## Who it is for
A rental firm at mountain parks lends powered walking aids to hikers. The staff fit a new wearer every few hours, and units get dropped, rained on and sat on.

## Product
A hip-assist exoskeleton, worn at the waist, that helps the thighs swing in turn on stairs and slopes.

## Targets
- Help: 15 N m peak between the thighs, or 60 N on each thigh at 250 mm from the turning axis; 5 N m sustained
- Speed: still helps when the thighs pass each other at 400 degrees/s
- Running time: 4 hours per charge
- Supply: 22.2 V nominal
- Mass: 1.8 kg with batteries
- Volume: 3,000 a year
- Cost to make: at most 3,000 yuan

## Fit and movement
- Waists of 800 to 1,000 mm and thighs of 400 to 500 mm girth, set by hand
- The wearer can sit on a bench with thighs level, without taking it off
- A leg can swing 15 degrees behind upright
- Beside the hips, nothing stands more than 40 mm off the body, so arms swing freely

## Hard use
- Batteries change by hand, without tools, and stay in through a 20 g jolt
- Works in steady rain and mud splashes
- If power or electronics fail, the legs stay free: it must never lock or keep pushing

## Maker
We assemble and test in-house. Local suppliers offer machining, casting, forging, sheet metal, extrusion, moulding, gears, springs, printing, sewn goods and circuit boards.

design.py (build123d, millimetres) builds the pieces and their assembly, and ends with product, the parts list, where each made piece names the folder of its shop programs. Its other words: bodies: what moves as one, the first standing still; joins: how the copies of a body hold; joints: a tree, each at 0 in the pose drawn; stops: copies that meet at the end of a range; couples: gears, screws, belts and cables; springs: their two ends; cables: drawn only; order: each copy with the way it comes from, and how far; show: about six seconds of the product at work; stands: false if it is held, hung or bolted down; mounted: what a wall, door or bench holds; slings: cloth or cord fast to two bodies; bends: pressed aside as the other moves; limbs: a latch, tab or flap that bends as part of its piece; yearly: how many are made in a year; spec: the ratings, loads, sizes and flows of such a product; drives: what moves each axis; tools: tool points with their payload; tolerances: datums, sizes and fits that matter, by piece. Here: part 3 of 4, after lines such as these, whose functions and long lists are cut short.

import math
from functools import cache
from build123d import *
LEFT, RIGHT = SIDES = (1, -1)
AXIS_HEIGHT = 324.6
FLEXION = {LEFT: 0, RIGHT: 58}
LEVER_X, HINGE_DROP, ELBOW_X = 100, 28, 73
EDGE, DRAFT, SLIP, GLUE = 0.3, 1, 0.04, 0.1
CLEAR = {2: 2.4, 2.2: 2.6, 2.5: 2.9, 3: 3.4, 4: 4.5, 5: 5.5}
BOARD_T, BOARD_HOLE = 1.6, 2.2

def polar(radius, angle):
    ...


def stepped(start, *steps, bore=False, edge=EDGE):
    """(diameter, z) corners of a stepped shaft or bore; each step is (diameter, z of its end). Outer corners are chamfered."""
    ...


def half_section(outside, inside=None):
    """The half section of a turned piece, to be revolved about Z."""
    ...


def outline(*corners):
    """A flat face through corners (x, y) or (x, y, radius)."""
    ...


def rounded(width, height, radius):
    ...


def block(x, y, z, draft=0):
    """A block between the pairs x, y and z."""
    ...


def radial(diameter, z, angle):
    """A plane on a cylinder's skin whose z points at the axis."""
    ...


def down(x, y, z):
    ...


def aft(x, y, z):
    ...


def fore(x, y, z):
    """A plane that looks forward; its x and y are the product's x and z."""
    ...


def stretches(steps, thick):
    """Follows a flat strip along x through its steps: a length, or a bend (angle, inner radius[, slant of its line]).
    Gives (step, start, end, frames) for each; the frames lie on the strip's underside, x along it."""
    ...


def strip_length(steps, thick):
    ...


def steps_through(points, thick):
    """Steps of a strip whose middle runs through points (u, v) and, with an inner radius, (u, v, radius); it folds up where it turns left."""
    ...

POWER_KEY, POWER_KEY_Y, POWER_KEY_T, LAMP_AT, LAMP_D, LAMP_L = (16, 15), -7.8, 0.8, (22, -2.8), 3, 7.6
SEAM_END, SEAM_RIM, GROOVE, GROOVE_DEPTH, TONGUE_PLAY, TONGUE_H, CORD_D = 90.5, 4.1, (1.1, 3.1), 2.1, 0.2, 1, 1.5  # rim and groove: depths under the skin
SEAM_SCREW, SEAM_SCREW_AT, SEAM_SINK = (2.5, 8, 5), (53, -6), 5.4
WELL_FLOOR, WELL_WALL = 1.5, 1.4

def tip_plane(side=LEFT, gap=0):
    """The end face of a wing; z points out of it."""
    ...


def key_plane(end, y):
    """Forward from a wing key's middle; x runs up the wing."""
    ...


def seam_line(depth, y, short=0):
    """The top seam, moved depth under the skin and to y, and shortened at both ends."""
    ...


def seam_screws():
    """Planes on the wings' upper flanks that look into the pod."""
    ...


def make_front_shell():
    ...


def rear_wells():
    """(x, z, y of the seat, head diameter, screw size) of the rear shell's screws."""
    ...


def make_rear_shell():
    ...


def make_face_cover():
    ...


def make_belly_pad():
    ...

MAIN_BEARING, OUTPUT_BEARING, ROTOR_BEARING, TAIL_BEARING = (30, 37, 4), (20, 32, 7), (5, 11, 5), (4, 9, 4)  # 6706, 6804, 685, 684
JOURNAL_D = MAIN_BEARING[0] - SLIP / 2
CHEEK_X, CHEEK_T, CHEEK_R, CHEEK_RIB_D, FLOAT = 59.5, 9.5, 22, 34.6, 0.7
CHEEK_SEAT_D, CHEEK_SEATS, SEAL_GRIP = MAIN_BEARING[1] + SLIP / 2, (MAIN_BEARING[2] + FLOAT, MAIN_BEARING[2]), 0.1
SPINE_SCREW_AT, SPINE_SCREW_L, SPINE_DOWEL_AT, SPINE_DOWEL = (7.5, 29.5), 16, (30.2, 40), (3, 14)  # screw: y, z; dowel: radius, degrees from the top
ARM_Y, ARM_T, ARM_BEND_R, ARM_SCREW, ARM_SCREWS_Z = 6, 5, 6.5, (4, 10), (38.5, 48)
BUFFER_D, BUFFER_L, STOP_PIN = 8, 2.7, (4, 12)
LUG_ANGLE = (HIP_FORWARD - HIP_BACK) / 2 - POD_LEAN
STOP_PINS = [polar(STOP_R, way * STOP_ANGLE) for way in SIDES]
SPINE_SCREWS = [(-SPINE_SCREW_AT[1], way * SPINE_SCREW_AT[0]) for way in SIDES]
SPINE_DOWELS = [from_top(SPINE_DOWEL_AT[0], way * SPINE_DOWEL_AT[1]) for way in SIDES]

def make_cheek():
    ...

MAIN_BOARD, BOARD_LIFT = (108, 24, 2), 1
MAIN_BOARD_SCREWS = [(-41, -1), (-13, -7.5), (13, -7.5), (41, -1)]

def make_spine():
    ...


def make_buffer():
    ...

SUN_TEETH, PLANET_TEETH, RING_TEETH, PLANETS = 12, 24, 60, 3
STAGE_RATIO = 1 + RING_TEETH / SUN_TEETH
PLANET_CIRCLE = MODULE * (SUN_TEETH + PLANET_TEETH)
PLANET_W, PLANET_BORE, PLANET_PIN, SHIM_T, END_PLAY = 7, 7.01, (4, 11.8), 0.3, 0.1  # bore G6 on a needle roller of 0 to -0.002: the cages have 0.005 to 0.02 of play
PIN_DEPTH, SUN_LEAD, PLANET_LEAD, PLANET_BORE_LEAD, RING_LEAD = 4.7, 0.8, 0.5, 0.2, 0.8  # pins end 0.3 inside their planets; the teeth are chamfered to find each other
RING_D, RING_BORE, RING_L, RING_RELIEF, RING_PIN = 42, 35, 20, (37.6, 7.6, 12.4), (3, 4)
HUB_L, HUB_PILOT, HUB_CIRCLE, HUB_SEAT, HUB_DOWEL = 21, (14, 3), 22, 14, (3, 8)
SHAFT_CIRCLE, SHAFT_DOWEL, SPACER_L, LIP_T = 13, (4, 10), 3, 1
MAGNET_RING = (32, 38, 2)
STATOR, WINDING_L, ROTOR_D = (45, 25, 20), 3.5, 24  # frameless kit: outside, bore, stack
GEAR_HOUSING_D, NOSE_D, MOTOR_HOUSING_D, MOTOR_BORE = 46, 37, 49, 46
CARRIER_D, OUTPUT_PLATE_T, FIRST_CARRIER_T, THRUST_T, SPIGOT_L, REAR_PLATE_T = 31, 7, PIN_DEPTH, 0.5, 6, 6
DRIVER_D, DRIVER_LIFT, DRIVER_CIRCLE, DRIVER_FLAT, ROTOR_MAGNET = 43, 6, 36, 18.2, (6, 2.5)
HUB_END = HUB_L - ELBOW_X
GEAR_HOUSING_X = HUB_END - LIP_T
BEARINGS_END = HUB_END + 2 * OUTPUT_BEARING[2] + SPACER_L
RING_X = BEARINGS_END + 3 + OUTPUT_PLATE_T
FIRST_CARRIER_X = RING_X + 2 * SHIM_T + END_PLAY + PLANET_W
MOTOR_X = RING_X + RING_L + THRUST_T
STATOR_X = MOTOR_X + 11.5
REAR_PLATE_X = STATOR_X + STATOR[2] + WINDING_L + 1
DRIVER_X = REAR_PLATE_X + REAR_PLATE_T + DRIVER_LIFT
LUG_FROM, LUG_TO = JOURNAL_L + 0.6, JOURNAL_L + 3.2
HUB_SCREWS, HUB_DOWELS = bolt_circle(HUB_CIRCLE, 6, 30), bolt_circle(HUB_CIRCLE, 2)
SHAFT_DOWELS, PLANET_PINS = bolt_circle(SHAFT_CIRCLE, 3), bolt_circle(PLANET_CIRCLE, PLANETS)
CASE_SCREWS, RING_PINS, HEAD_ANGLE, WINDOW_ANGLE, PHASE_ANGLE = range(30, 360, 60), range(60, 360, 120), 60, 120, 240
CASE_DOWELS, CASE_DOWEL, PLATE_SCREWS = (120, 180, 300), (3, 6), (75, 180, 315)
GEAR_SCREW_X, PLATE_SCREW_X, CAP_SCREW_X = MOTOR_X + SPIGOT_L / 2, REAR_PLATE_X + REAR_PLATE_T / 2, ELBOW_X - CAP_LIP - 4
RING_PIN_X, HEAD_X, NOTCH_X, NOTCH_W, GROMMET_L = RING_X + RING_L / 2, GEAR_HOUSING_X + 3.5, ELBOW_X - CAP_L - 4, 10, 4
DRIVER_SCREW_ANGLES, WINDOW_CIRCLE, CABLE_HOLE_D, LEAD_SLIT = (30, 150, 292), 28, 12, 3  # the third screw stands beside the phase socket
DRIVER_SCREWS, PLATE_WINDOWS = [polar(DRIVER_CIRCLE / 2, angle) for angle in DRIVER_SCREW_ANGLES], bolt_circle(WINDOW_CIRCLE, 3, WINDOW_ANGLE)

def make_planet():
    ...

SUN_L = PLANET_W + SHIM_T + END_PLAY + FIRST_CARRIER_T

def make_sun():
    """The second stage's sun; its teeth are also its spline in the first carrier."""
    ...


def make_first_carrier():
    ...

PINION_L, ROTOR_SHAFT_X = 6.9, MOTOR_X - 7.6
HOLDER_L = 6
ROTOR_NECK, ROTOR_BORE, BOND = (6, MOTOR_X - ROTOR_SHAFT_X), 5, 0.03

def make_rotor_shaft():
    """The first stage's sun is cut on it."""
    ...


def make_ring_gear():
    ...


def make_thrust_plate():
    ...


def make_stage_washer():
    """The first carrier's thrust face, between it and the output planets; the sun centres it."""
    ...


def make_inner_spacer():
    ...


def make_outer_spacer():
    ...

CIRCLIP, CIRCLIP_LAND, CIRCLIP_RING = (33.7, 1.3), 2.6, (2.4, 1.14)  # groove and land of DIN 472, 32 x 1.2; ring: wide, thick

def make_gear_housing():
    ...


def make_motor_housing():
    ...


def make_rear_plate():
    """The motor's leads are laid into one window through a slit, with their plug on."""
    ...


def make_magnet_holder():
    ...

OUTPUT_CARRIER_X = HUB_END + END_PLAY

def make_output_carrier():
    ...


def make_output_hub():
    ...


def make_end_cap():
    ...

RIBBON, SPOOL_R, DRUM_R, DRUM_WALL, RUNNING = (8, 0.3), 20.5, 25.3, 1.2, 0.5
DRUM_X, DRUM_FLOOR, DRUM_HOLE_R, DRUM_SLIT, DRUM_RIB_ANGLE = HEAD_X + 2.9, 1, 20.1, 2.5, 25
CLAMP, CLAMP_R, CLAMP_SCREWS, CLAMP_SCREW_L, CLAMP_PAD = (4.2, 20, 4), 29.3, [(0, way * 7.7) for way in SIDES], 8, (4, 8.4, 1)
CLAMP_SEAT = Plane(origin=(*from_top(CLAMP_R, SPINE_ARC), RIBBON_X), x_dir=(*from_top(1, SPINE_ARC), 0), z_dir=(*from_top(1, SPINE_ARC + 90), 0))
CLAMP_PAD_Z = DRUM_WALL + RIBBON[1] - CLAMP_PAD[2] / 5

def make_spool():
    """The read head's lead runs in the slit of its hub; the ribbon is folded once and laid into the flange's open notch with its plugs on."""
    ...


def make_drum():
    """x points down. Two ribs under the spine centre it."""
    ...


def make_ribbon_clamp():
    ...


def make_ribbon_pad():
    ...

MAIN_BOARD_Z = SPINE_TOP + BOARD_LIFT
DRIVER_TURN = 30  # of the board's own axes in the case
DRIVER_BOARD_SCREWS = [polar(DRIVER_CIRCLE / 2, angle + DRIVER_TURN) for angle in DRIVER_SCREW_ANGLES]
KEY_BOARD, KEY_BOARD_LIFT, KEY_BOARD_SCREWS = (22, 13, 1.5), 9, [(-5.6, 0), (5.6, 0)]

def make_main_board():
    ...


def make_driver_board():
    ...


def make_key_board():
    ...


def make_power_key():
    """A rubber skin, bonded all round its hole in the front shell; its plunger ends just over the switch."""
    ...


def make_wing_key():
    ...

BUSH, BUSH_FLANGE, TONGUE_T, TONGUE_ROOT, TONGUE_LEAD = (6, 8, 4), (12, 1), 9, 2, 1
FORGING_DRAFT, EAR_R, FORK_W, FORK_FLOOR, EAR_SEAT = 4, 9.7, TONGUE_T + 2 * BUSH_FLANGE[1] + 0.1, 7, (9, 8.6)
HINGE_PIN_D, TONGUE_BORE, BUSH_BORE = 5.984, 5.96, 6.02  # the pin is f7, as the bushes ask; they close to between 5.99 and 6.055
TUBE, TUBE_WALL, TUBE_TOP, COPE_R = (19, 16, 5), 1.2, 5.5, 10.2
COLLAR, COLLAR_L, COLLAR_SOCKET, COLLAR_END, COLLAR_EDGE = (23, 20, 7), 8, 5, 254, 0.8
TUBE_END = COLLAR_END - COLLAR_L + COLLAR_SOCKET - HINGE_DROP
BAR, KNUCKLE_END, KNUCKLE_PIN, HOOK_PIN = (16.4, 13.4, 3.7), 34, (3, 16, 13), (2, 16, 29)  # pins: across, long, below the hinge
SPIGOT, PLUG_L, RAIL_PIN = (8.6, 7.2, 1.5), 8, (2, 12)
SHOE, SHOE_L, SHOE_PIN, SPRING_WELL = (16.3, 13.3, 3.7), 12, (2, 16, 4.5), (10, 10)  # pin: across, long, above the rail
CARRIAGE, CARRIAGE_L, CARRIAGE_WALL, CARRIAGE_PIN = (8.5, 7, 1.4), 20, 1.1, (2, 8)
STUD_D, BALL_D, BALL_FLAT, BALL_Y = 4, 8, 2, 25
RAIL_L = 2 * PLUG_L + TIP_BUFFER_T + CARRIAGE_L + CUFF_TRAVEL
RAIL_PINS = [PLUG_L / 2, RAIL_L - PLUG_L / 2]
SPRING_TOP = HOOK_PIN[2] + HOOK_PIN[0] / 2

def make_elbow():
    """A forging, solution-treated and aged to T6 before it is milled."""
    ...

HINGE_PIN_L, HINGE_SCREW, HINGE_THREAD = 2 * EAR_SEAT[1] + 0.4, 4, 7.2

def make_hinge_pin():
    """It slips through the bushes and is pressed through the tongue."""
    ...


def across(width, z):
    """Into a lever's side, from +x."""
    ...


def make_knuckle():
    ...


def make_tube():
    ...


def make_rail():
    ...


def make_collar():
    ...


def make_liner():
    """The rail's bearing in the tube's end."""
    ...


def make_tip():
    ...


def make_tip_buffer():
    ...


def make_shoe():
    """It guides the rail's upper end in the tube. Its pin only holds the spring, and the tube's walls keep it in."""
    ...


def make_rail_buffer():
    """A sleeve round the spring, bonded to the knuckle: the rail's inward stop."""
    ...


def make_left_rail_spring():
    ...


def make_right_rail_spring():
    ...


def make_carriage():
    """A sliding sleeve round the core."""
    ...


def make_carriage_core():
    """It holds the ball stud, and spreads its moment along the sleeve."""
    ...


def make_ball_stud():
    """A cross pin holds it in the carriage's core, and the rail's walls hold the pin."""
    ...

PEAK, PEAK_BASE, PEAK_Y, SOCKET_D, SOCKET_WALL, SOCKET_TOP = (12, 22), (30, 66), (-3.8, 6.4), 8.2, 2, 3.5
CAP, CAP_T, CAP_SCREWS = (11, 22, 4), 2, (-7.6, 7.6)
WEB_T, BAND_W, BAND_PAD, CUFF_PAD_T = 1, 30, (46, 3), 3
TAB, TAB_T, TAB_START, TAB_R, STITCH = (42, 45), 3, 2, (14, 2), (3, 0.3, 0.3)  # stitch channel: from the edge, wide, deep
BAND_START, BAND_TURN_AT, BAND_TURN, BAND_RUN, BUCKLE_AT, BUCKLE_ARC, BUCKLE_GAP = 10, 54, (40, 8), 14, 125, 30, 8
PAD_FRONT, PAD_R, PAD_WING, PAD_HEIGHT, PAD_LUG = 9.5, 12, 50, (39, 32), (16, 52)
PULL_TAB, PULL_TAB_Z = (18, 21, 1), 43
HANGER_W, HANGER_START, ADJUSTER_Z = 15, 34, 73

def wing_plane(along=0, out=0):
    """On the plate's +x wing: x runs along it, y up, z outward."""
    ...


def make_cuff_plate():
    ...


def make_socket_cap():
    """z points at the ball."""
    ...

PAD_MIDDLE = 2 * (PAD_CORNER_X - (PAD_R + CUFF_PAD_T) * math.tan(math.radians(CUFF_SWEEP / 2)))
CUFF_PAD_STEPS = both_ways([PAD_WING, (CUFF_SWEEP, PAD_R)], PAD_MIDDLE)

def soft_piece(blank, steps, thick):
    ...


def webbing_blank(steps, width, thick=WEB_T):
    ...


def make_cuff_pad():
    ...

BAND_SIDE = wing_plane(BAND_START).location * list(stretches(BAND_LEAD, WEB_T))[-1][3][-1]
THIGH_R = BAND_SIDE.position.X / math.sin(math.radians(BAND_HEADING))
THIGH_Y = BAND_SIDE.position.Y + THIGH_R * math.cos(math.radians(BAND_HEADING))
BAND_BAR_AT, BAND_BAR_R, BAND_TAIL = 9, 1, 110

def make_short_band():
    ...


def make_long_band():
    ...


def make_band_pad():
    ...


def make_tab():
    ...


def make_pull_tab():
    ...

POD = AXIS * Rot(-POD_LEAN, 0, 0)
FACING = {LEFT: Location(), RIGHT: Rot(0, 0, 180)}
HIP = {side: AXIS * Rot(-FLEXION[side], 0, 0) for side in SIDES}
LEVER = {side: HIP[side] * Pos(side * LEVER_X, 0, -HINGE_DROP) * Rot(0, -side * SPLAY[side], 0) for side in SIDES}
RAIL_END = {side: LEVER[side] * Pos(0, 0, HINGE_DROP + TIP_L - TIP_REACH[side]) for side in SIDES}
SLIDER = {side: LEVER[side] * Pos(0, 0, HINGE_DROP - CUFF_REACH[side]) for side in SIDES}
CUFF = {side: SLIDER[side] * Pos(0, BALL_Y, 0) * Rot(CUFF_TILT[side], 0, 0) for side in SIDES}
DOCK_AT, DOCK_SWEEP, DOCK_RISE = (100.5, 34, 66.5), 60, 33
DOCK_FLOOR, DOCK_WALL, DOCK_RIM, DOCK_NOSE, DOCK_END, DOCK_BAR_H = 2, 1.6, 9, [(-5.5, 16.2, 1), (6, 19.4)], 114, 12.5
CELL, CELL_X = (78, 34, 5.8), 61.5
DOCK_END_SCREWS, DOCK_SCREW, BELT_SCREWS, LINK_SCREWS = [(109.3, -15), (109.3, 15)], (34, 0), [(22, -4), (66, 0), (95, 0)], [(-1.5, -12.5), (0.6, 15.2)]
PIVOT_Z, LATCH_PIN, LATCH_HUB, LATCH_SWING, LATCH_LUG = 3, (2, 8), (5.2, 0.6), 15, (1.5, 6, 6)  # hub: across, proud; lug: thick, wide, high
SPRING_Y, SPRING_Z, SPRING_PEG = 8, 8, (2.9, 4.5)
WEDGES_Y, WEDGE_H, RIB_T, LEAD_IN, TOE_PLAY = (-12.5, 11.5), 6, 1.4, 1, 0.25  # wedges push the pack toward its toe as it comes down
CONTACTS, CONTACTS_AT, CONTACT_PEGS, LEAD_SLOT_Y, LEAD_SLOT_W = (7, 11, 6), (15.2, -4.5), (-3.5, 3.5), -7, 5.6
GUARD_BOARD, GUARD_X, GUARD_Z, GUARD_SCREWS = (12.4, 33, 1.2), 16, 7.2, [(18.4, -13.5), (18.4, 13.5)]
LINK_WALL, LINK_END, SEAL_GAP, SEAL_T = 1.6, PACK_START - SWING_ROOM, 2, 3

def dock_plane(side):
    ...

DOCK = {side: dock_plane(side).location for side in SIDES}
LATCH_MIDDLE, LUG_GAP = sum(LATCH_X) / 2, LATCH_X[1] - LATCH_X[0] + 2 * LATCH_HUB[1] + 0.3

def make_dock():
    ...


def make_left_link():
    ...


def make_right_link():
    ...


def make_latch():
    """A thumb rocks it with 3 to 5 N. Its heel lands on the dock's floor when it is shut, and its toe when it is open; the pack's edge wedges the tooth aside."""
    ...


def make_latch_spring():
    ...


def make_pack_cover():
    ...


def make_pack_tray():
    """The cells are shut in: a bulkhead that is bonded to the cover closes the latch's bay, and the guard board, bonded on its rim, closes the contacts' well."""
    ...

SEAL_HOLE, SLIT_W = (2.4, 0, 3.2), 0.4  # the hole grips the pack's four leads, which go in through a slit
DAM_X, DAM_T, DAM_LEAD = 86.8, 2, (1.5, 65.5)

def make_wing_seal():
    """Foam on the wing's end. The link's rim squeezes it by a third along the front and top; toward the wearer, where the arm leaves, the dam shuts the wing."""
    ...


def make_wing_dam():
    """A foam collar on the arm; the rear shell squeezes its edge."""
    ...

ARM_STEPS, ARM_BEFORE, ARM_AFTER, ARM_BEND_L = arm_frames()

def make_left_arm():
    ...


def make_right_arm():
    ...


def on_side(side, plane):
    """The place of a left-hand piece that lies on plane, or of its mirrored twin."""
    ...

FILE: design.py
# ---------------------------------------------------------------- Belt and straps
# Each half of the belt starts as a flap behind its wing, runs behind the dock, and turns to the buckle at the back.
BELT_T, FLAP_X, FLAP_Y, FLAP_R, WAIST_R, BACK_Y, BUCKLE_X = 3, 44, 44, 4, 75, 250, 14
BELT_LOW, BELT_HIGH, LOBE_Z, FLAP_TOP = 105, 158, 12, 92
HANGER_SLOT = (88, 22, 16, 3)  # middle, lower edge, length, height
BACK_PAD, BACK_PAD_T = (140, 62, 16), 3
BELT_CUP, BELT_SQUEEZE = (7, 13, 6.8), 0.8  # sleeve, flange, countersink
WAIST_BAR_X, WAIST_TAIL, SHOULDER_TAIL, BACK_RING_Z = 22, 220, 150, 177
SHOULDER_W_STRAP, SHOULDER_RISE, SHOULDER_R = 25, 330, 70
RING_AT, RING_TILT, RING_BARS, RING_WIRE, ANCHOR_L, TAIL_L = (20, 112), 25, 11, 3, 26, 10
LEVEL = Vector(*polar(1, DOCK_SWEEP))


def beside_dock(along, z, out):
    """A point on the left dock's upright plane: level distance from its origin, height over the drive's axis, and distance outward."""
    return Vector(*DOCK_AT[:2], AXIS_HEIGHT + z) + LEVEL * along + dock_plane(LEFT).z_dir * out


BELT_LINE = beside_dock(0, 0, -ARM_T - BELT_T / 2)
BELT_CORNERS = [(BELT_LINE + LEVEL * ((y - BELT_LINE.Y) / LEVEL.Y)) for y in (FLAP_Y + BELT_T / 2, BACK_Y)]
BELT_STEPS = {side: steps_through([(FLAP_X, FLAP_Y + BELT_T / 2), (BELT_CORNERS[0].X, BELT_CORNERS[0].Y, FLAP_R), (BELT_CORNERS[1].X, BELT_CORNERS[1].Y, WAIST_R), (end, BACK_Y)], BELT_T)
              for side, end in ((LEFT, BUCKLE_X), (RIGHT, WAIST_BAR_X))}
# The right half turns round the buckle's bar; its tail sets the waist, 700 to 1,100.
BELT_STEPS[RIGHT] += [(-180, BELT_T), BELT_STEPS[RIGHT][-1], (-math.degrees((WAIST_TAIL - BELT_STEPS[RIGHT][-1]) / (WAIST_R + 3 * BELT_T)), WAIST_R + 3 * BELT_T), 5]
BELT_START = aft(FLAP_X, FLAP_Y, AXIS_HEIGHT)


def belt_blank(side):
    (_, _, flap, _), _, (_, start, end, frames), *_, (_, _, length, _) = stretches(BELT_STEPS[side], BELT_T)
    behind = Plane(BELT_START.location * frames[0] * Pos(-start, 0, 0))
    slot_x, slot_z, slot_l, slot_h = HANGER_SLOT
    lower = [(0, 36, 8), (slot_x - FLAP_X - 20, LOBE_Z, 8), (start + 9, LOBE_Z, 8), (start + 9, 44, 8), (end - 5, BELT_LOW, 8), (length, BELT_LOW, 3)]
    upper = [(length, BELT_HIGH, 3), (end - 14, BELT_HIGH, 20), (start + 3, FLAP_TOP, 3), (flap - 9, FLAP_TOP, 6), (flap - 17, 77, 8), (0, 57, 8)]
    with BuildSketch() as blank:
        add(outline(*[(x, -side * z, radius) for x, z, radius in (*lower, *upper)]))
        with Locations((slot_x - FLAP_X, -side * (slot_z + slot_h / 2))):
            RectangleRounded(slot_l, slot_h, 0.5, mode=Mode.SUBTRACT)
        for at in (behind.to_local_coords((DOCK[LEFT] * Pos(x, y, 0)).position) for x, y in BELT_SCREWS):
            with Locations((at.X, side * at.Y)):
                Circle(BELT_CUP[0] / 2 + 0.1, mode=Mode.SUBTRACT)
    return blank.sketch


def make_left_belt():
    return soft_piece(belt_blank(LEFT), BELT_STEPS[LEFT], BELT_T)


def make_right_belt():
    return soft_piece(belt_blank(RIGHT), BELT_STEPS[RIGHT], BELT_T)


BELT_CUP_OUTSIDE = stepped(0, (BELT_CUP[0], BELT_T - BELT_SQUEEZE), (BELT_CUP[1], BELT_T), edge=0.2)


def make_belt_cup():
    """Its sleeve stands on the arm, so the screw clamps metal; flange and head lie flush with the belt."""
    with BuildPart() as cup:
        revolve(half_section(BELT_CUP_OUTSIDE), Axis.Z)
        with Locations((0, 0, BELT_T)):
            CounterSinkHole(CLEAR[3] / 2, BELT_CUP[2] / 2, counter_sink_angle=90)
    return cup.part


def make_back_pad():
    with BuildPart() as pad:
        extrude(rounded(*BACK_PAD), BACK_PAD_T)
    return pad.part


RING = Plane(origin=beside_dock(*RING_AT, -ARM_T - BELT_T), x_dir=Vector(0, 0, polar(1, RING_TILT)[0]) - LEVEL * polar(1, RING_TILT)[1], z_dir=-dock_plane(LEFT).z_dir)
ANCHOR_STEPS = [ANCHOR_L, (180, RING_WIRE / 2), TAIL_L]


def make_strap_anchor():
    return soft_piece(webbing_blank(ANCHOR_STEPS, SHOULDER_W_STRAP), ANCHOR_STEPS, WEB_T)


def shoulder_path():
    """Steps and start of the shoulder strap: round the ring's upper bar, up, over the shoulder by two slanted bends, down to the ladder lock on the back pad, and up again as a tail."""
    lean = math.sin(math.radians(DOCK_SWEEP / 2))
    slant, turn = math.degrees(math.atan(lean)), math.degrees(math.acos(-lean**2))
    steps = [TAIL_L, (180, RING_WIRE / 2, RING_TILT), SHOULDER_RISE, (turn, SHOULDER_R, slant), 0, (turn, SHOULDER_R, -slant), 0]
    rising = Plane(origin=RING.from_local_coords((RING_BARS / 2, 1.5, 0)), x_dir=(0, 0, 1), z_dir=RING.z_dir)
    start = rising.location * list(stretches(steps, WEB_T))[2][3][0].inverse()
    end = (start * list(stretches(steps, WEB_T))[-1][3][0]).position
    pad_y = BACK_Y - BELT_T / 2 - BACK_PAD_T
    steps[4] = (pad_y - WEB_T - RING_WIRE - end.Y) / math.cos(math.radians(DOCK_SWEEP / 2))
    steps[6] = end.Z - AXIS_HEIGHT - BACK_RING_Z - RING_BARS / 2
    foot = (start * list(stretches(steps, WEB_T))[-1][3][-1]).position
    return [*steps, (-180, RING_WIRE / 2), SHOULDER_TAIL], start, Plane(origin=(foot.X, pad_y, AXIS_HEIGHT + BACK_RING_Z), x_dir=(0, 0, 1), z_dir=(0, -1, 0))


SHOULDER_STEPS, SHOULDER_START, BACK_RING = shoulder_path()


def make_shoulder_strap():
    return soft_piece(webbing_blank(SHOULDER_STEPS, SHOULDER_W_STRAP), SHOULDER_STEPS, WEB_T)


# A hanger is elastic webbing, which gives 15 as the leg swings back. It rises from its cuff, turns through the belt's slot and comes back to its adjuster: (y, z, radius) on the way up, and on the way down.
FOLD_TOP, FOLD_LOW, FOLD_GAP = 13.5, -2, 2.5
HANGER_WAYS = {LEFT: ([(FLAP_Y - WEB_T / 2, -20, 100)], [(FLAP_Y + BELT_T + WEB_T / 2, -20, 100)]),
               RIGHT: ([(-69, -77, 25), (-30, -32, 30), (26, -20, 12), (26, FOLD_TOP, 4), (36, FOLD_TOP, 4), (36, FOLD_LOW, 3), (FLAP_Y - WEB_T / 2, FOLD_LOW, 3)],
                       [(FLAP_Y + BELT_T + WEB_T / 2, FOLD_LOW - FOLD_GAP, 5.5), (33.5, FOLD_LOW - FOLD_GAP, 5.5), (33.5, FOLD_TOP - FOLD_GAP, 1.5), (28.5, FOLD_TOP - FOLD_GAP, 1.5), (28.5, -23, 15), (-50, -77, 40)])}


def hanger_path(side):
    on_cuff = lambda z, layer=0: (CUFF[side] * Pos(0, PAD_FRONT - WEB_T / 2 + layer * WEB_T, z)).position
    foot, slot = on_cuff(HANGER_START), Vector(side * HANGER_SLOT[0], 0, AXIS_HEIGHT + HANGER_SLOT[1])
    upward = Vector(slot.X - foot.X, 0, slot.Z - foot.Z).normalized()
    flat = lambda at, *radius: (at.Y, (at.Z - foot.Z) / upward.Z, *radius)
    way = lambda y, z, *radius: flat(Vector(0, y, AXIS_HEIGHT + z), *radius)
    up, back = ([way(*point) for point in points] for points in HANGER_WAYS[side])
    rising = [flat(foot), flat(on_cuff(ADJUSTER_Z + 13), 8 + WEB_T), *up, way(FLAP_Y - WEB_T / 2, HANGER_SLOT[1])]
    falling = [way(FLAP_Y + BELT_T + WEB_T / 2, HANGER_SLOT[1]), *back, flat(on_cuff(ADJUSTER_Z + 12, 1.2), 8), flat(on_cuff(ADJUSTER_Z - 9, 1.2))]
    heading = (Vector(0, rising[1][0] - rising[0][0], 0) + upward * rising[1][1]).normalized()
    normal = Vector(0, 1, 0).cross(upward).cross(heading)
    return [*steps_through(rising, WEB_T), (-180, BELT_T / 2), *steps_through(falling, WEB_T)], Plane(origin=foot - normal * WEB_T / 2, x_dir=heading, z_dir=normal).location


HANGER_STEPS, HANGER_AT = ({side: hanger_path(side)[k] for side in SIDES} for k in (0, 1))
HANGER_STEPS[RIGHT][-1] += strip_length(HANGER_STEPS[LEFT], WEB_T) - strip_length(HANGER_STEPS[RIGHT], WEB_T)


def make_left_hanger():
    return soft_piece(webbing_blank(HANGER_STEPS[LEFT], HANGER_W), HANGER_STEPS[LEFT], WEB_T)


def make_right_hanger():
    return soft_piece(webbing_blank(HANGER_STEPS[RIGHT], HANGER_W), HANGER_STEPS[RIGHT], WEB_T)


BASE = (Align.CENTER, Align.CENTER, Align.MIN)


def ring(bore, outside, length, edge=0):
    with BuildPart() as part:
        revolve(half_section(stepped(0, (outside, length), edge=edge), stepped(0, (bore, length), bore=True, edge=edge)) if edge else half_section([(outside, 0), (outside, length)], [(bore, 0), (bore, length)]), Axis.Z)
    return part.part


def screw(d, length, head, socket, point=None):
    """head: (diameter, z) corners from the shank up; socket: its size across flats."""
    tip, run = point or (0.76 * d, 0.12 * d)
    with BuildPart() as part:
        revolve(half_section([(tip, -length), (d, run - length), *head]), Axis.Z)
        with BuildSketch(Plane.XY.offset(head[-1][1])):
            RegularPolygon(socket / 2, 6, major_radius=False)
        extrude(amount=-0.35 * d, mode=Mode.SUBTRACT)
    return part.part


def cap_screw(d, length):
    head = {3: 5.5, 5: 8.5}[d]
    return screw(d, length, [(d, 0), (head, 0), (head, 0.9 * d), (head - 0.5, d)], 0.8 * d)


def button_screw(length, d=3):
    return screw(d, length, [(d * across, d * z) for across, z in ((1, 0), (1.9, 0), (1.9, 0.083), (1.73, 0.22), (1.33, 0.43), (0.87, 0.55))], {3: 2, 4: 2.5}[d])


def pan_screw(length):
    return screw(2, length, [(2, 0), (4, 0), (4, 0.72), (2.4, 1.6)], 1.3)


def tapping_screw(length):
    return screw(2.2, length, [(2.2, 0), (4.2, 0), (4.2, 1.06), (2.8, 1.83)], 1.5, (0.4, 1.76))


def countersunk_screw(d, length, head):
    return screw(d, length, [(d, (d - head) / 2), (head, 0)], 0.6 * d)

def flanged_bush():
    (_, outside, length), (flange, thick) = BUSH, BUSH_FLANGE
    with BuildPart() as part:
        revolve(half_section([(flange, 0), (flange, thick), (outside, thick), (outside, length)], stepped(0, (BUSH_BORE, length), bore=True)), Axis.Z)
    return part.part


def seam_cord():
    path = seam_line(sum(GROOVE) / 2, GROOVE_DEPTH - CORD_D / 2, 1.3)
    return Solid.sweep(Face(Wire.make_circle(CORD_D / 2, Plane(origin=path @ 0, z_dir=path % 0))), Wire([path]))


def dowel(d, length):
    with BuildPart() as part:
        revolve(half_section(stepped(0, (d, length), edge=d / 10)), Axis.Z)
    return part.part


def round_head_pin(d, length):
    under = 0.45 * d
    with BuildPart() as part:
        Sphere(d)
        split(bisect_by=Plane.XY.offset(under), keep=Keep.TOP)
        revolve(half_section([*stepped(under - length, (d, under))[:2], (d, under)]), Axis.Z)
    return Pos(0, 0, -under) * part.part


def bearing_rings(size):
    bore, outside, width = size
    split = bore + (outside - bore) * 0.32
    return ring(bore, split, width, 0.2), ring(split + 0.4, outside, width, 0.2)


def stator():
    """Twelve slots, with a coil on each tooth."""
    outside, bore, stack = STATOR
    with BuildPart() as part:
        Cylinder(outside / 2, stack, align=BASE)
        Hole(bore / 2)
        with Locations((0, 0, -WINDING_L)), PolarLocations(17, 12):
            Box(6.4, 7, stack + 2 * WINDING_L, align=BASE)
        with PolarLocations(bore / 2, 12, 15):
            Box(3, 1.4, stack, align=BASE, mode=Mode.SUBTRACT)
    return part.part


def motor_rotor():
    """Ten magnets on a hub whose neck lies against the front bearing."""
    start = MOTOR_X + ROTOR_BEARING[2] - STATOR_X
    with BuildPart() as part:
        revolve(half_section([(6.6, start), (6.6, 0), (ROTOR_D, 0), (ROTOR_D, STATOR[2])], [(ROTOR_BORE, start), (ROTOR_BORE, STATOR[2])]), Axis.Z)
        with PolarLocations(ROTOR_D / 2, 10):
            Box(4, 0.8, STATOR[2], align=BASE, mode=Mode.SUBTRACT)
    return part.part


def circlip():
    """It has no lugs, so it lies on the bearing's outer ring only."""
    with BuildPart() as part:
        add(ring(CIRCLIP[0] - 2 * CIRCLIP_RING[0], CIRCLIP[0], CIRCLIP_RING[1]))
        Box(CIRCLIP[0], 3 * CIRCLIP_RING[0], CIRCLIP_RING[1], align=(Align.MIN, Align.CENTER, Align.MIN), mode=Mode.SUBTRACT)
    return part.part


def read_head():
    """It sits on the gear housing's nose and reaches over the magnet ring."""
    with BuildPart() as part:
        add(block((NOSE_D / 2 - 1, NOSE_D / 2 + 2), (-5, 5), (-6.3, 2.4)))
        add([Solid.make_cylinder(NOSE_D / 2, 12, Plane.XY.offset(-6.5)), Solid.make_cylinder(MAGNET_RING[1] / 2 + 0.5, 2.5, Plane.XY.offset(-6.5))], mode=Mode.SUBTRACT)
        add(Solid.make_cylinder(CLEAR[2] / 2, 4, radial(NOSE_D + 5, 0, 0)), mode=Mode.SUBTRACT)
    return part.part


HEAD_LEAD_D, TIE, GEAR_TIE_X, MOTOR_TIE_X = 1.2, (2.5, 0.9), -21, 22


def cable_tie(d):
    """Drawn tight round the case, over the ribbon and the read head's lead."""
    def band(grow):
        reach, centre = math.degrees(math.acos((d - HEAD_LEAD_D) / (d + HEAD_LEAD_D))), Vector(*polar((d + HEAD_LEAD_D) / 2, HEAD_ANGLE))
        flanks = [[polar(d / 2 + grow, HEAD_ANGLE + way * reach), tuple(centre + Vector(*polar(HEAD_LEAD_D / 2 + grow, HEAD_ANGLE + way * reach)))[:2]] for way in SIDES]
        with BuildSketch() as face:
            Circle(d / 2 + RIBBON[1] + grow)
            Rectangle(d, RIBBON[0] + 1 + 2 * grow, align=(Align.MIN, Align.CENTER), mode=Mode.INTERSECT)
            Circle(d / 2 + grow)
            add(outline((0, 0), *flanks[0], *flanks[1][::-1]))
            with Locations(centre):
                Circle(HEAD_LEAD_D / 2 + grow)
        return face.sketch
    with BuildPart() as part:
        extrude(band(TIE[1]) - band(0), TIE[0] / 2, both=True)
        with Locations(Rot(0, 0, -20) * Pos(d / 2 + 0.1, 0, 0)):
            Box(3.4, 4.5, 4.5, align=(Align.MIN, Align.CENTER, Align.CENTER))
    return part.part


def notch_grommet():
    """It is slit, to go round a lead, and slides into a notch of the motor housing."""
    with BuildPart() as part:
        add(ring(MOTOR_BORE - 1.6, MOTOR_HOUSING_D + 1, GROMMET_L))
        add(block((0, MOTOR_HOUSING_D), (-NOTCH_W / 2, NOTCH_W / 2), (0, GROMMET_L)), mode=Mode.INTERSECT)
        add(block((0, MOTOR_HOUSING_D), (-RIBBON[0] / 2, RIBBON[0] / 2), (1.3, GROMMET_L - 1.3)), mode=Mode.SUBTRACT)
    return part.part


def phase_bush():
    """It is slit, to go round the motor's leads, and shuts the rear plate's slit."""
    with BuildPart() as part:
        add(ring(CABLE_HOLE_D - 1.2, CABLE_HOLE_D - SLIP, REAR_PLATE_T))
        add(block((-CABLE_HOLE_D, 0), (-SLIT_W / 2, SLIT_W / 2), (0, REAR_PLATE_T)), mode=Mode.SUBTRACT)
    return part.part


def connector(width, length, height):
    """A socket with its keyed plug in it; the lead leaves toward +x."""
    with BuildPart() as part:
        Box(length, width, height, align=BASE)
        add([block((length / 2 - 2, length), (way * width / 2 - 0.6, way * width / 2 + 0.6), (-1, height + 1)) for way in SIDES], mode=Mode.SUBTRACT)
    return part.part


def dock_contacts():
    with BuildPart() as part:
        Box(*CONTACTS, align=BASE)
        chamfer(part.edges().group_by(Axis.Z)[-1], LEAD_IN)
        with GridLocations(2.8, 5, 2, 2):
            Cylinder(0.9, GUARD_Z, align=BASE)
        add([Solid.make_cylinder(1.9 / 2, DOCK_FLOOR - 0.2, down(0, y, 0)) for y in CONTACT_PEGS])
    return part.part


def guard_board():
    with BuildPart() as part:
        extrude(Pos(GUARD_X, 0) * rounded(*GUARD_BOARD[:2], 2), GUARD_BOARD[2])
        with Locations(*GUARD_SCREWS):
            Hole(CLEAR[2] / 2)
        with Locations(*[(GUARD_X, y, GUARD_BOARD[2]) for y in (-7, 0, 6)]):
            Box(6, 5, 1.5, align=BASE)
    return part.part


def pouch_cell():
    with BuildPart() as part:
        Box(*CELL, align=BASE)
        fillet(part.edges().filter_by(Axis.X), 1.5)
    return part.part


def round_thigh(inner, outer, height, arc, start=0):
    """A piece of a ring about the thigh's axis, centred on -y."""
    face = Plane.XZ * Pos(THIGH_R + (inner + outer) / 2, 0) * Face.make_rect(outer - inner, height)
    return Rot(0, 0, start - 90 - arc / 2) * Solid.revolve(face, arc, Axis.Z)


def cuff_buckle():
    with BuildPart() as part:
        add(round_thigh(0, 6, BAND_W + 8, BUCKLE_ARC))
        add([round_thigh(-1, depth + 0.05, BAND_W + 0.4, BUCKLE_ARC, way * (BUCKLE_ARC / 2 + 2.5)) for way, depth in ((-1, WEB_T), (1, 2 * (WEB_T + BAND_BAR_R)))], mode=Mode.SUBTRACT)
        with Locations(Rot(0, 0, BAND_BAR_AT) * Pos(-0.5, -THIGH_R - WEB_T - BAND_BAR_R)):
            Cylinder(BAND_BAR_R - 0.02, BAND_W + 2)
    return part.part


def cuff_buckle_key():
    with BuildPart() as part:
        add(round_thigh(6, 8, 18, 10))
    return part.part


def strap_adjuster():
    """A flat one, for it lies between lever and thigh when the wearer sits."""
    with BuildPart() as part:
        extrude(rounded(HANGER_W + 5, 13, 2), 2.1, both=True)
        Box(HANGER_W + 1.6, 14, 2.2, mode=Mode.SUBTRACT)
        with GridLocations(0, 5.5, 1, 2):
            Box(HANGER_W + 1, 3, 6, mode=Mode.SUBTRACT)
    return part.part


def strap_ring():
    width = SHOULDER_W_STRAP + 13
    with BuildPart() as part:
        with BuildSketch(Plane.XY.offset(-RING_WIRE / 2 - 0.6)):
            with GridLocations(0, width - 2.5, 1, 2):
                RectangleRounded(RING_BARS + 5, 3.5, 1.2)
        extrude(amount=RING_WIRE + 1.2)
        with GridLocations(RING_BARS, 0, 2, 1):
            Cylinder(RING_WIRE / 2, width - 2, rotation=(90, 0, 0))
    return part.part


def waist_buckle(tongue):
    """One half of the side-release buckle; x runs toward the belt that it holds. The body has the two bars of a ladder lock."""
    across_belt = [way * ((BELT_HIGH - BELT_LOW) / 2 + 0.2) for way in (-1, 1)]
    with BuildPart() as part:
        extrude(Pos(17, 0) * rounded(34, BELT_HIGH - BELT_LOW + 8, 3), 9 if tongue else 4 * BELT_T)
        if tongue:
            add(block((BUCKLE_X - 0.2, 35), across_belt, (-1, BELT_T)), mode=Mode.SUBTRACT)
            add(block((-12, 0), (-20, 20), (3, 7)))
        else:
            add([block((WAIST_BAR_X - 6.5, 35), across_belt, (-1, 13)), block((-1, 12.2), (-20.2, 20.2), (2.8, 7.2))], mode=Mode.SUBTRACT)
            with Locations(*[(x, 0, 2 * BELT_T) for x in (WAIST_BAR_X, WAIST_BAR_X + 9)]):
                Cylinder(BELT_T, 2 * across_belt[1] + 2, rotation=(90, 0, 0))
    return part.part


# ---------------------------------------------------------------- Places
ALONG = Rot(0, 90, 0)  # lays a piece's z along the drive
FRAME = POD * ALONG
CLAMP_AT = FRAME * CLAMP_SEAT.location
CASE = HIP[LEFT] * ALONG * Rot(0, 0, LUG_ANGLE)
OUTPUT = HIP[RIGHT] * ALONG
STRIDE = FLEXION[LEFT] - FLEXION[RIGHT] - LUG_ANGLE  # the output's angle in the case
FIRST_CARRIER = CASE * Rot(0, 0, STAGE_RATIO * STRIDE)
ROTOR = CASE * Rot(0, 0, STAGE_RATIO**2 * STRIDE)
STAGES = [(OUTPUT, STRIDE, RING_X), (FIRST_CARRIER, STAGE_RATIO * STRIDE, FIRST_CARRIER_X + FIRST_CARRIER_T)]
PLANET_SEATS = [carrier * Rot(0, 0, 360 * k / PLANETS) * Pos(PLANET_CIRCLE / 2, 0, x) * Rot(0, 0, 180 / PLANET_TEETH - angle * RING_TEETH / PLANET_TEETH) for carrier, angle, x in STAGES for k in range(PLANETS)]
CHEEK = {side: POD * Pos(side * CHEEK_X, 0, 0) * FACING[side] * ALONG for side in SIDES}
HUB = {side: HIP[side] * Pos(side * ELBOW_X, 0, 0) * FACING[-side] * ALONG for side in SIDES}
MAIN_BOARD_AT = POD * Pos(0, 0, MAIN_BOARD_Z)
KEY_BOARD_AT = {side: POD * key_plane(side, ARM_Y - KEY_BOARD_LIFT).location for side in SIDES}
DRIVER_AT = CASE * Pos(0, 0, DRIVER_X) * Rot(0, 0, -DRIVER_TURN)
PACK = {side: DOCK[side] * Pos(0, 0, DOCK_FLOOR) for side in SIDES}
OUTWARD, TURNED = Rot(180, 0, 0), Rot(0, 180, 0)
WING = {(side, way): CUFF[side] * (Location() if way * side < 0 else TURNED) for side in SIDES for way in SIDES}  # way 1: toward the other leg
THIGH = {side: WING[side, 1] * Pos(0, THIGH_Y, 0) * Rot(0, 0, BUCKLE_AT) for side in SIDES}
CUFF_PAD_AT = TURNED * aft(-PAD_MIDDLE / 2, PAD_FRONT, 0).location * list(stretches(CUFF_PAD_STEPS, CUFF_PAD_T))[2][3][0].inverse()
BACK = Pos(0, BACK_Y - BELT_T / 2, AXIS_HEIGHT + (BELT_LOW + BELT_HIGH) / 2)

# Sockets on the boards, with their plugs in: size (across, along the lead, high), and places (x, y, direction of the lead)
# Packs and motor: Molex Pico-Lock 2.0, 4 and 8 ways, with two contacts to a pole. Drive: a 2 x 6 strip at 2 mm pitch, with four pins to a pole.
POWER_SOCKET, PHASE_SOCKET, DRIVE_SOCKET, KEY_SOCKET, HEAD_SOCKET, CONTACT_PITCH = (12, 9, 2), (20, 9, 2), (13, 5.5, 5), (4.6, 6, 2.9), (7, 6, 2.9), 2
PACK_SOCKETS = [(side * 49.9, -4.5, 90 - 90 * side) for side in SIDES]
KEY_SOCKETS = [(side * 50, 8.8, 90 - 90 * side) for side in SIDES]
MAIN_DRIVE_SOCKET, KEY_BOARD_SOCKET, DRIVE_SOCKET_R, PHASE_SOCKET_R = (-37.6, 6.8, 90), (0, 3.7, 180), 14, 14.3
PHASE_SWITCH, PHASE_SWITCHES = ((-2.5, 2.5), (-3, 3), (0, 1)), [(x, y) for x in (-10.5, -4.5) for y in (-5.5, 1.5)]  # on the driver board, a pair to each of two phases
# On top, where a finger reaches them until the end cap goes on: the two low ones lie under its spigot, and the tall one stands in its bore.
DRIVER_SOCKETS = {name: (*polar(radius, angle + DRIVER_TURN), angle + DRIVER_TURN) for name, radius, angle in (("drive", DRIVE_SOCKET_R, 0), ("head", 14.5, HEAD_ANGLE), ("phases", PHASE_SOCKET_R, PHASE_ANGLE))}


def on_top(board, x, y, angle):
    return board * Pos(x, y, BOARD_T) * Rot(0, 0, angle)


def underneath(board, x, y, angle):
    return board * Pos(x, y, 0) * Rot(0, 0, angle) * OUTWARD


if __name__ == "__main__":
    cheek, buffer, planet, elbow, knuckle, tube, rail, collar, tip, shoe, carriage, hinge_pin = (make_cheek(), make_buffer(), make_planet(), make_elbow(), make_knuckle(), make_tube(), make_rail(), make_collar(), make_tip(), make_shoe(), make_carriage(), make_hinge_pin())
    cuff_plate, socket_cap, cuff_pad, short_band, long_band, band_pad, tab, pull_tab = make_cuff_plate(), make_socket_cap(), make_cuff_pad(), make_short_band(), make_long_band(), make_band_pad(), make_tab(), make_pull_tab()
    latch_spring, ball_stud, belt_cup, strap_anchor = make_latch_spring(), make_ball_stud(), make_belt_cup(), make_strap_anchor()
    liner, tip_buffer, rail_buffer, carriage_core, wing_dam = make_liner(), make_tip_buffer(), make_rail_buffer(), make_carriage_core(), make_wing_dam()
    dock, latch, pack_tray, pack_cover, wing_seal, wing_key, key_board = make_dock(), make_latch(), make_pack_tray(), make_pack_cover(), make_wing_seal(), make_wing_key(), make_key_board()
    main_inner, main_outer = bearing_rings(MAIN_BEARING)
    output_inner, output_outer = bearing_rings(OUTPUT_BEARING)
    rotor_inner, rotor_outer = bearing_rings(ROTOR_BEARING)
    tail_inner, tail_outer = bearing_rings(TAIL_BEARING)
    output_bearings = [HUB_END, BEARINGS_END - OUTPUT_BEARING[2]]
    button_5, button_6 = button_screw(5), button_screw(6)

    assembly = Compound(children=[
        POD * make_front_shell(),  # Front shell-1
        POD * make_rear_shell(),  # Rear shell-1
        POD * make_face_cover(),  # Face cover-1
        POD * make_belly_pad(),  # Belly pad-1
        *[POD * aft(x, y + WELL_FLOOR, z).location * tapping_screw(16) for x, z, y, _, size in rear_wells() if z < 0],  # Foot screw
        *[POD * aft(x, y + WELL_FLOOR, z).location * tapping_screw(13) for x, z, y, _, size in rear_wells() if z > 0 and size < 3],  # Wing screw
        *[POD * aft(x, y + WELL_FLOOR, z).location * button_5 for x, z, y, _, size in rear_wells() if size == 3],  # Shell screw
        POD * Pos(*LAMP_AT, MAIN_BOARD_Z + 3) * dowel(LAMP_D, LAMP_L),  # Light pipe-1
        POD * seam_cord(),  # Seam cord-1
        *[POD * plane.offset((SEAM_SINK - SEAM_SCREW[2]) / 2).location * OUTWARD * countersunk_screw(*SEAM_SCREW) for plane in seam_screws()],  # Seam screw
        *[POD * Plane.YZ.offset(side * (DAM_X + DAM_T / 2) - DAM_T / 2).location * wing_dam for side in SIDES],  # Wing dam
        *[POD * Pos(side * (CHEEK_X + CHEEK_T / 2) - CHEEK_T / 2, 0, 0) * ALONG * cheek for side in SIDES],  # Cheek
        *[CHEEK[side] * main_outer for side in SIDES],  # Main bearing outer
        *[CHEEK[side] * main_inner for side in SIDES],  # Main bearing inner
        *[CHEEK[side] * Pos(0, 0, CHEEK_T - CHEEK_SEATS[side == LEFT]) * ring(JOURNAL_D, MAIN_BEARING[1] + SEAL_GRIP, MAIN_BEARING[2], 0.3) for side in SIDES],  # Hub seal
        *[CHEEK[side] * Pos(x, y, -BUFFER_L) * dowel(*STOP_PIN) for side in SIDES for x, y in STOP_PINS],  # Stop pin
        *[CHEEK[side] * Pos(x, y, -BUFFER_L) * buffer for side in SIDES for x, y in STOP_PINS],  # Buffer
        FRAME * make_spine(),  # Spine-1
        *[CHEEK[side] * Pos(x, y, CHEEK_T) * button_screw(SPINE_SCREW_L) for side in SIDES for x, y in SPINE_SCREWS],  # Spine screw
        *[CHEEK[side] * Pos(x, y, CHEEK_T - SPINE_DOWEL[1]) * dowel(*SPINE_DOWEL) for side in SIDES for x, y in SPINE_DOWELS],  # Spine dowel
        on_side(LEFT, ARM_BEFORE) * make_left_arm(),  # Left arm-1
        on_side(RIGHT, ARM_BEFORE) * make_right_arm(),  # Right arm-1
        *[POD * aft(side * (CHEEK_X + CHEEK_T / 2), ARM_Y + ARM_T, z).location * button_screw(ARM_SCREW[1], ARM_SCREW[0]) for side in SIDES for z in ARM_SCREWS_Z],  # Arm screw
        MAIN_BOARD_AT * make_main_board(),  # Main board-1
        *[MAIN_BOARD_AT * Pos(x, y, -BOARD_LIFT) * ring(2.2, 4, BOARD_LIFT) for x, y in MAIN_BOARD_SCREWS],  # Main spacer
        *[MAIN_BOARD_AT * Pos(x, y, BOARD_T) * pan_screw(5) for x, y in MAIN_BOARD_SCREWS],  # Main board screw
        *[on_top(MAIN_BOARD_AT, *at) * connector(*POWER_SOCKET) for at in PACK_SOCKETS],  # Pack socket
        *[place * connector(*KEY_SOCKET) for place in (*[on_top(MAIN_BOARD_AT, *at) for at in KEY_SOCKETS], *[underneath(KEY_BOARD_AT[side], *KEY_BOARD_SOCKET) for side in SIDES])],  # Key socket
        *[place * connector(*DRIVE_SOCKET) for place in (on_top(MAIN_BOARD_AT, *MAIN_DRIVE_SOCKET), on_top(DRIVER_AT, *DRIVER_SOCKETS["drive"]))],  # Drive socket
        POD * make_power_key(),  # Power key-1
        *[KEY_BOARD_AT[side] * key_board for side in SIDES],  # Key board
        *[KEY_BOARD_AT[side] * Pos(x, y, -KEY_BOARD_LIFT) * ring(2.2, 4, KEY_BOARD_LIFT) for side in SIDES for x, y in KEY_BOARD_SCREWS],  # Key spacer
        *[KEY_BOARD_AT[side] * Pos(x, y, BOARD_T) * pan_screw(14) for side in SIDES for x, y in KEY_BOARD_SCREWS],  # Key board screw
        *[on_top(KEY_BOARD_AT[side], 0, 0, 0) * wing_key for side in SIDES],  # Wing key

        CASE * Pos(0, 0, GEAR_HOUSING_X) * make_gear_housing(),  # Gear housing-1
        CASE * Pos(0, 0, MOTOR_X) * make_motor_housing(),  # Motor housing-1
        CASE * Pos(0, 0, RING_X) * make_ring_gear(),  # Ring gear-1
        *[CASE * radial(GEAR_HOUSING_D - 0.2, RING_PIN_X, angle).location * dowel(*RING_PIN) for angle in RING_PINS],  # Ring pin
        CASE * Pos(0, 0, RING_X + RING_L) * make_thrust_plate(),  # Thrust plate-1
        *[CASE * radial(GEAR_HOUSING_D, GEAR_SCREW_X, angle).location * OUTWARD * button_6 for angle in CASE_SCREWS],  # Case screw
        *[CASE * radial(MOTOR_HOUSING_D, PLATE_SCREW_X, angle).location * OUTWARD * button_6 for angle in PLATE_SCREWS],  # Case screw
        *[CASE * radial(MOTOR_HOUSING_D, CAP_SCREW_X, angle).location * OUTWARD * button_6 for angle in CASE_SCREWS],  # Case screw
        *[CASE * radial(d - 0.24, x, angle).location * dowel(*CASE_DOWEL) for d, x in ((GEAR_HOUSING_D, GEAR_SCREW_X), (MOTOR_HOUSING_D, CAP_SCREW_X)) for angle in CASE_DOWELS],  # Case dowel
        CASE * Pos(0, 0, STATOR_X) * stator(),  # Stator-1
        CASE * Pos(0, 0, REAR_PLATE_X) * make_rear_plate(),  # Rear plate-1
        CASE * Pos(0, 0, MOTOR_X) * rotor_outer,  # Rotor bearing outer-1
        CASE * Pos(0, 0, MOTOR_X) * rotor_inner,  # Rotor bearing inner-1
        CASE * Pos(0, 0, REAR_PLATE_X) * tail_outer,  # Tail bearing outer-1
        CASE * Pos(0, 0, REAR_PLATE_X) * tail_inner,  # Tail bearing inner-1
        ROTOR * Pos(0, 0, ROTOR_SHAFT_X) * make_rotor_shaft(),  # Rotor shaft-1
        ROTOR * Pos(0, 0, STATOR_X) * motor_rotor(),  # Rotor-1
        ROTOR * Pos(0, 0, REAR_PLATE_X + TAIL_BEARING[2]) * make_magnet_holder(),  # Magnet holder-1
        ROTOR * Pos(0, 0, REAR_PLATE_X + TAIL_BEARING[2] + HOLDER_L - ROTOR_MAGNET[1]) * dowel(*ROTOR_MAGNET),  # Rotor magnet-1
        DRIVER_AT * make_driver_board(),  # Driver board-1
        *[DRIVER_AT * Pos(x, y, -DRIVER_LIFT) * ring(2.2, 4, DRIVER_LIFT) for x, y in DRIVER_BOARD_SCREWS],  # Driver spacer
        *[DRIVER_AT * Pos(x, y, BOARD_T) * pan_screw(12) for x, y in DRIVER_BOARD_SCREWS],  # Driver screw
        on_top(DRIVER_AT, *DRIVER_SOCKETS["head"]) * connector(*HEAD_SOCKET),  # Head socket-1
        on_top(DRIVER_AT, *DRIVER_SOCKETS["phases"]) * connector(*PHASE_SOCKET),  # Phase socket-1
        *[on_top(DRIVER_AT, x, y, 0) * block(*PHASE_SWITCH) for x, y in PHASE_SWITCHES],  # Phase switch
        *[CASE * Rot(0, 0, angle) * Pos(0, 0, NOTCH_X) * notch_grommet() for angle in (0, HEAD_ANGLE)],  # Cable bush
        CASE * Pos(*PLATE_WINDOWS[0], REAR_PLATE_X) * Rot(0, 0, WINDOW_ANGLE) * phase_bush(),  # Phase bush-1
        CASE * Pos(0, 0, GEAR_TIE_X) * cable_tie(GEAR_HOUSING_D),  # Gear tie-1
        CASE * Pos(0, 0, MOTOR_TIE_X) * cable_tie(MOTOR_HOUSING_D),  # Motor tie-1
        CASE * Pos(0, 0, DRUM_X) * make_spool(),  # Spool-1
        FRAME * Pos(0, 0, DRUM_X) * make_drum(),  # Drum-1
        CLAMP_AT * make_ribbon_clamp(),  # Ribbon clamp-1
        CLAMP_AT * Pos(0, 0, CLAMP_PAD_Z) * make_ribbon_pad(),  # Ribbon pad-1
        *[CLAMP_AT * Pos(x, y, CLAMP[2]) * pan_screw(CLAMP_SCREW_L) for x, y in CLAMP_SCREWS],  # Clamp screw
        CASE * Rot(0, 0, HEAD_ANGLE) * Pos(0, 0, HEAD_X) * read_head(),  # Read head-1
        CASE * radial(NOSE_D + 4, HEAD_X, HEAD_ANGLE).location * OUTWARD * pan_screw(4),  # Read head screw-1
        *[CASE * Pos(0, 0, x) * output_outer for x in output_bearings],  # Output bearing outer
        *[CASE * Pos(0, 0, x) * output_inner for x in output_bearings],  # Output bearing inner
        CASE * Pos(0, 0, HUB_END + OUTPUT_BEARING[2]) * make_outer_spacer(),  # Outer spacer-1
        CASE * Pos(0, 0, HUB_END + OUTPUT_BEARING[2]) * make_inner_spacer(),  # Inner spacer-1
        CASE * Pos(0, 0, BEARINGS_END) * circlip(),  # Circlip-1
        OUTPUT * Pos(0, 0, OUTPUT_CARRIER_X) * make_output_carrier(),  # Output carrier-1
        OUTPUT * Pos(0, 0, RING_X - OUTPUT_PLATE_T) * cap_screw(5, 30),  # Centre screw-1
        *[OUTPUT * Pos(x, y, HUB_END - SHAFT_DOWEL[1] / 2) * dowel(*SHAFT_DOWEL) for x, y in SHAFT_DOWELS],  # Shaft dowel
        FIRST_CARRIER * Pos(0, 0, FIRST_CARRIER_X - SHIM_T) * make_stage_washer(),  # Stage washer-1
        FIRST_CARRIER * Pos(0, 0, FIRST_CARRIER_X) * make_first_carrier(),  # First carrier-1
        FIRST_CARRIER * Pos(0, 0, FIRST_CARRIER_X + FIRST_CARRIER_T - SUN_L) * make_sun(),  # Sun-1
        *[seat * Pos(0, 0, -PIN_DEPTH) * dowel(*PLANET_PIN) for seat in PLANET_SEATS],  # Planet pin
        *[seat * ring(PLANET_PIN[0] + 0.1, 8, SHIM_T) for seat in PLANET_SEATS],  # Planet shim
        *[seat * Pos(0, 0, SHIM_T + END_PLAY) * ring(PLANET_PIN[0] + 0.02, PLANET_BORE - 0.03, PLANET_W) for seat in PLANET_SEATS],  # Needle cage
        *[seat * Pos(0, 0, SHIM_T + END_PLAY) * planet for seat in PLANET_SEATS],  # Planet
        HUB[LEFT] * make_end_cap(),  # End cap-1
        HUB[RIGHT] * make_output_hub(),  # Output hub-1
        HUB[RIGHT] * Pos(0, 0, LUG_TO) * ring(*MAGNET_RING),  # Magnet ring-1
        *[HUB[side] * Pos(x, y, HUB_SEAT) * cap_screw(3, 20) for side in SIDES for x, y in HUB_SCREWS],  # Hub screw
        *[HUB[side] * Pos(x, y, -HUB_DOWEL[1] / 2) * dowel(*HUB_DOWEL) for side in SIDES for x, y in HUB_DOWELS],  # Hub dowel

        *[HIP[side] * Pos(side * ELBOW_X, 0, 0) * FACING[side] * elbow for side in SIDES],  # Elbow
        *[LEVER[side] * aft(0, -HINGE_PIN_L / 2, 0).location * hinge_pin for side in SIDES],  # Hinge pin
        *[LEVER[side] * plane(0, way * HINGE_PIN_L / 2, 0).location * button_screw(6, HINGE_SCREW) for side in SIDES for way, plane in ((-1, fore), (1, aft))],  # Hinge screw
        *[LEVER[side] * plane(0, way * (FORK_W / 2 - BUSH_FLANGE[1]), 0).location * flanged_bush() for side in SIDES for way, plane in ((-1, fore), (1, aft))],  # Hinge bush
        *[LEVER[side] * FACING[side] * knuckle for side in SIDES],  # Knuckle
        *[LEVER[side] * FACING[-side] * across(TUBE[0], -KNUCKLE_PIN[2]).location * OUTWARD * round_head_pin(*KNUCKLE_PIN[:2]) for side in SIDES],  # Knuckle pin
        *[LEVER[side] * across(HOOK_PIN[1], -HOOK_PIN[2]).location * dowel(*HOOK_PIN[:2]) for side in SIDES],  # Hook pin
        *[LEVER[side] * down(0, 0, -KNUCKLE_END).location * rail_buffer for side in SIDES],  # Rail buffer
        *[LEVER[side] * tube for side in SIDES],  # Tube
        *[LEVER[side] * Pos(0, 0, -TUBE_END) * liner for side in SIDES],  # Liner
        LEVER[LEFT] * down(0, 0, -SPRING_TOP).location * make_left_rail_spring(),  # Left rail spring-1
        LEVER[RIGHT] * down(0, 0, -SPRING_TOP).location * make_right_rail_spring(),  # Right rail spring-1
        *[LEVER[side] * Pos(0, 0, HINGE_DROP - COLLAR_END) * collar for side in SIDES],  # Collar
        *[RAIL_END[side] * rail for side in SIDES],  # Rail
        *[RAIL_END[side] * tip for side in SIDES],  # Tip

        *[RAIL_END[side] * Pos(0, 0, RAIL_L) * shoe for side in SIDES],  # Shoe
        *[RAIL_END[side] * across(RAIL_PIN[1], z).location * dowel(*RAIL_PIN) for side in SIDES for z in RAIL_PINS],  # Rail pin
        *[RAIL_END[side] * across(SHOE_PIN[1], RAIL_L + SHOE_PIN[2]).location * dowel(*SHOE_PIN[:2]) for side in SIDES],  # Shoe pin
        *[RAIL_END[side] * Pos(0, 0, PLUG_L) * tip_buffer for side in SIDES],  # Tip buffer
        *[SLIDER[side] * carriage for side in SIDES],  # Carriage
        *[SLIDER[side] * carriage_core for side in SIDES],  # Carriage core
        *[SLIDER[side] * aft(0, BALL_Y, 0).location * ball_stud for side in SIDES],  # Ball stud
        *[SLIDER[side] * across(CARRIAGE_PIN[1], 0).location * dowel(*CARRIAGE_PIN) for side in SIDES],  # Carriage pin

        *[CUFF[side] * cuff_plate for side in SIDES],  # Cuff plate
        *[CUFF[side] * fore(0, SOCKET_TOP, 0).location * socket_cap for side in SIDES],  # Socket cap
        *[CUFF[side] * aft(0, SOCKET_TOP + CAP_T, z).location * tapping_screw(6.5) for side in SIDES for z in CAP_SCREWS],  # Socket screw
        *[CUFF[side] * CUFF_PAD_AT * cuff_pad for side in SIDES],  # Cuff pad
        *[WING[side, 1] * wing_plane(BAND_START).location * short_band for side in SIDES],  # Short band
        *[WING[side, -1] * wing_plane(BAND_START).location * long_band for side in SIDES],  # Long band
        *[CUFF[side] * BAND_SIDE * Pos(3 - BAND_RUN, 0, -BAND_PAD[1]) * band_pad for side in SIDES],  # Band pad
        *[WING[side, way] * wing_plane(TAB_START, WEB_T).location * tab for side in SIDES for way in SIDES],  # Tab
        *[THIGH[side] * cuff_buckle() for side in SIDES],  # Cuff buckle
        *[THIGH[side] * cuff_buckle_key() for side in SIDES],  # Cuff buckle key
        *[HANGER_AT[side] * Pos(PULL_TAB_Z - HANGER_START, 0, WEB_T) * Rot(0, 0, 90) * pull_tab for side in SIDES],  # Pull tab
        *[HANGER_AT[side] * Pos(ADJUSTER_Z - HANGER_START, 0, -0.1) * Rot(0, 0, 90) * strap_adjuster() for side in SIDES],  # Adjuster
        HANGER_AT[LEFT] * make_left_hanger(),  # Left hanger-1
        HANGER_AT[RIGHT] * make_right_hanger(),  # Right hanger-1

        *[POD * place * wing_seal for place in (tip_plane(LEFT).location, tip_plane(RIGHT, SEAL_T).location * OUTWARD)],  # Wing seal
        *[DOCK[side] * dock for side in SIDES],  # Dock
        DOCK[LEFT] * make_left_link(),  # Left link-1
        DOCK[RIGHT] * make_right_link(),  # Right link-1
        *[DOCK[side] * down(x, y, 0).location * countersunk_screw(2.2, 8, 4.2) for side in SIDES for x, y in LINK_SCREWS],  # Link screw
        *[DOCK[side] * Pos(*DOCK_SCREW, DOCK_FLOOR) * countersunk_screw(2.5, 6, 5.6) for side in SIDES],  # Dock screw
        *[DOCK[side] * Pos(x, y, DOCK_BAR_H) * button_screw(16) for side in SIDES for x, y in DOCK_END_SCREWS],  # Dock end screw
        *[PACK[side] * Pos(*CONTACTS_AT) * dock_contacts() for side in SIDES],  # Dock contacts
        *[PACK[side] * latch for side in SIDES],  # Latch
        *[PACK[side] * across(LATCH_PIN[1] + 2 * LATCH_MIDDLE, PIVOT_Z).location * dowel(*LATCH_PIN) for side in SIDES],  # Latch pin
        *[PACK[side] * Pos(LATCH_MIDDLE, SPRING_Y, 0) * latch_spring for side in SIDES],  # Latch spring
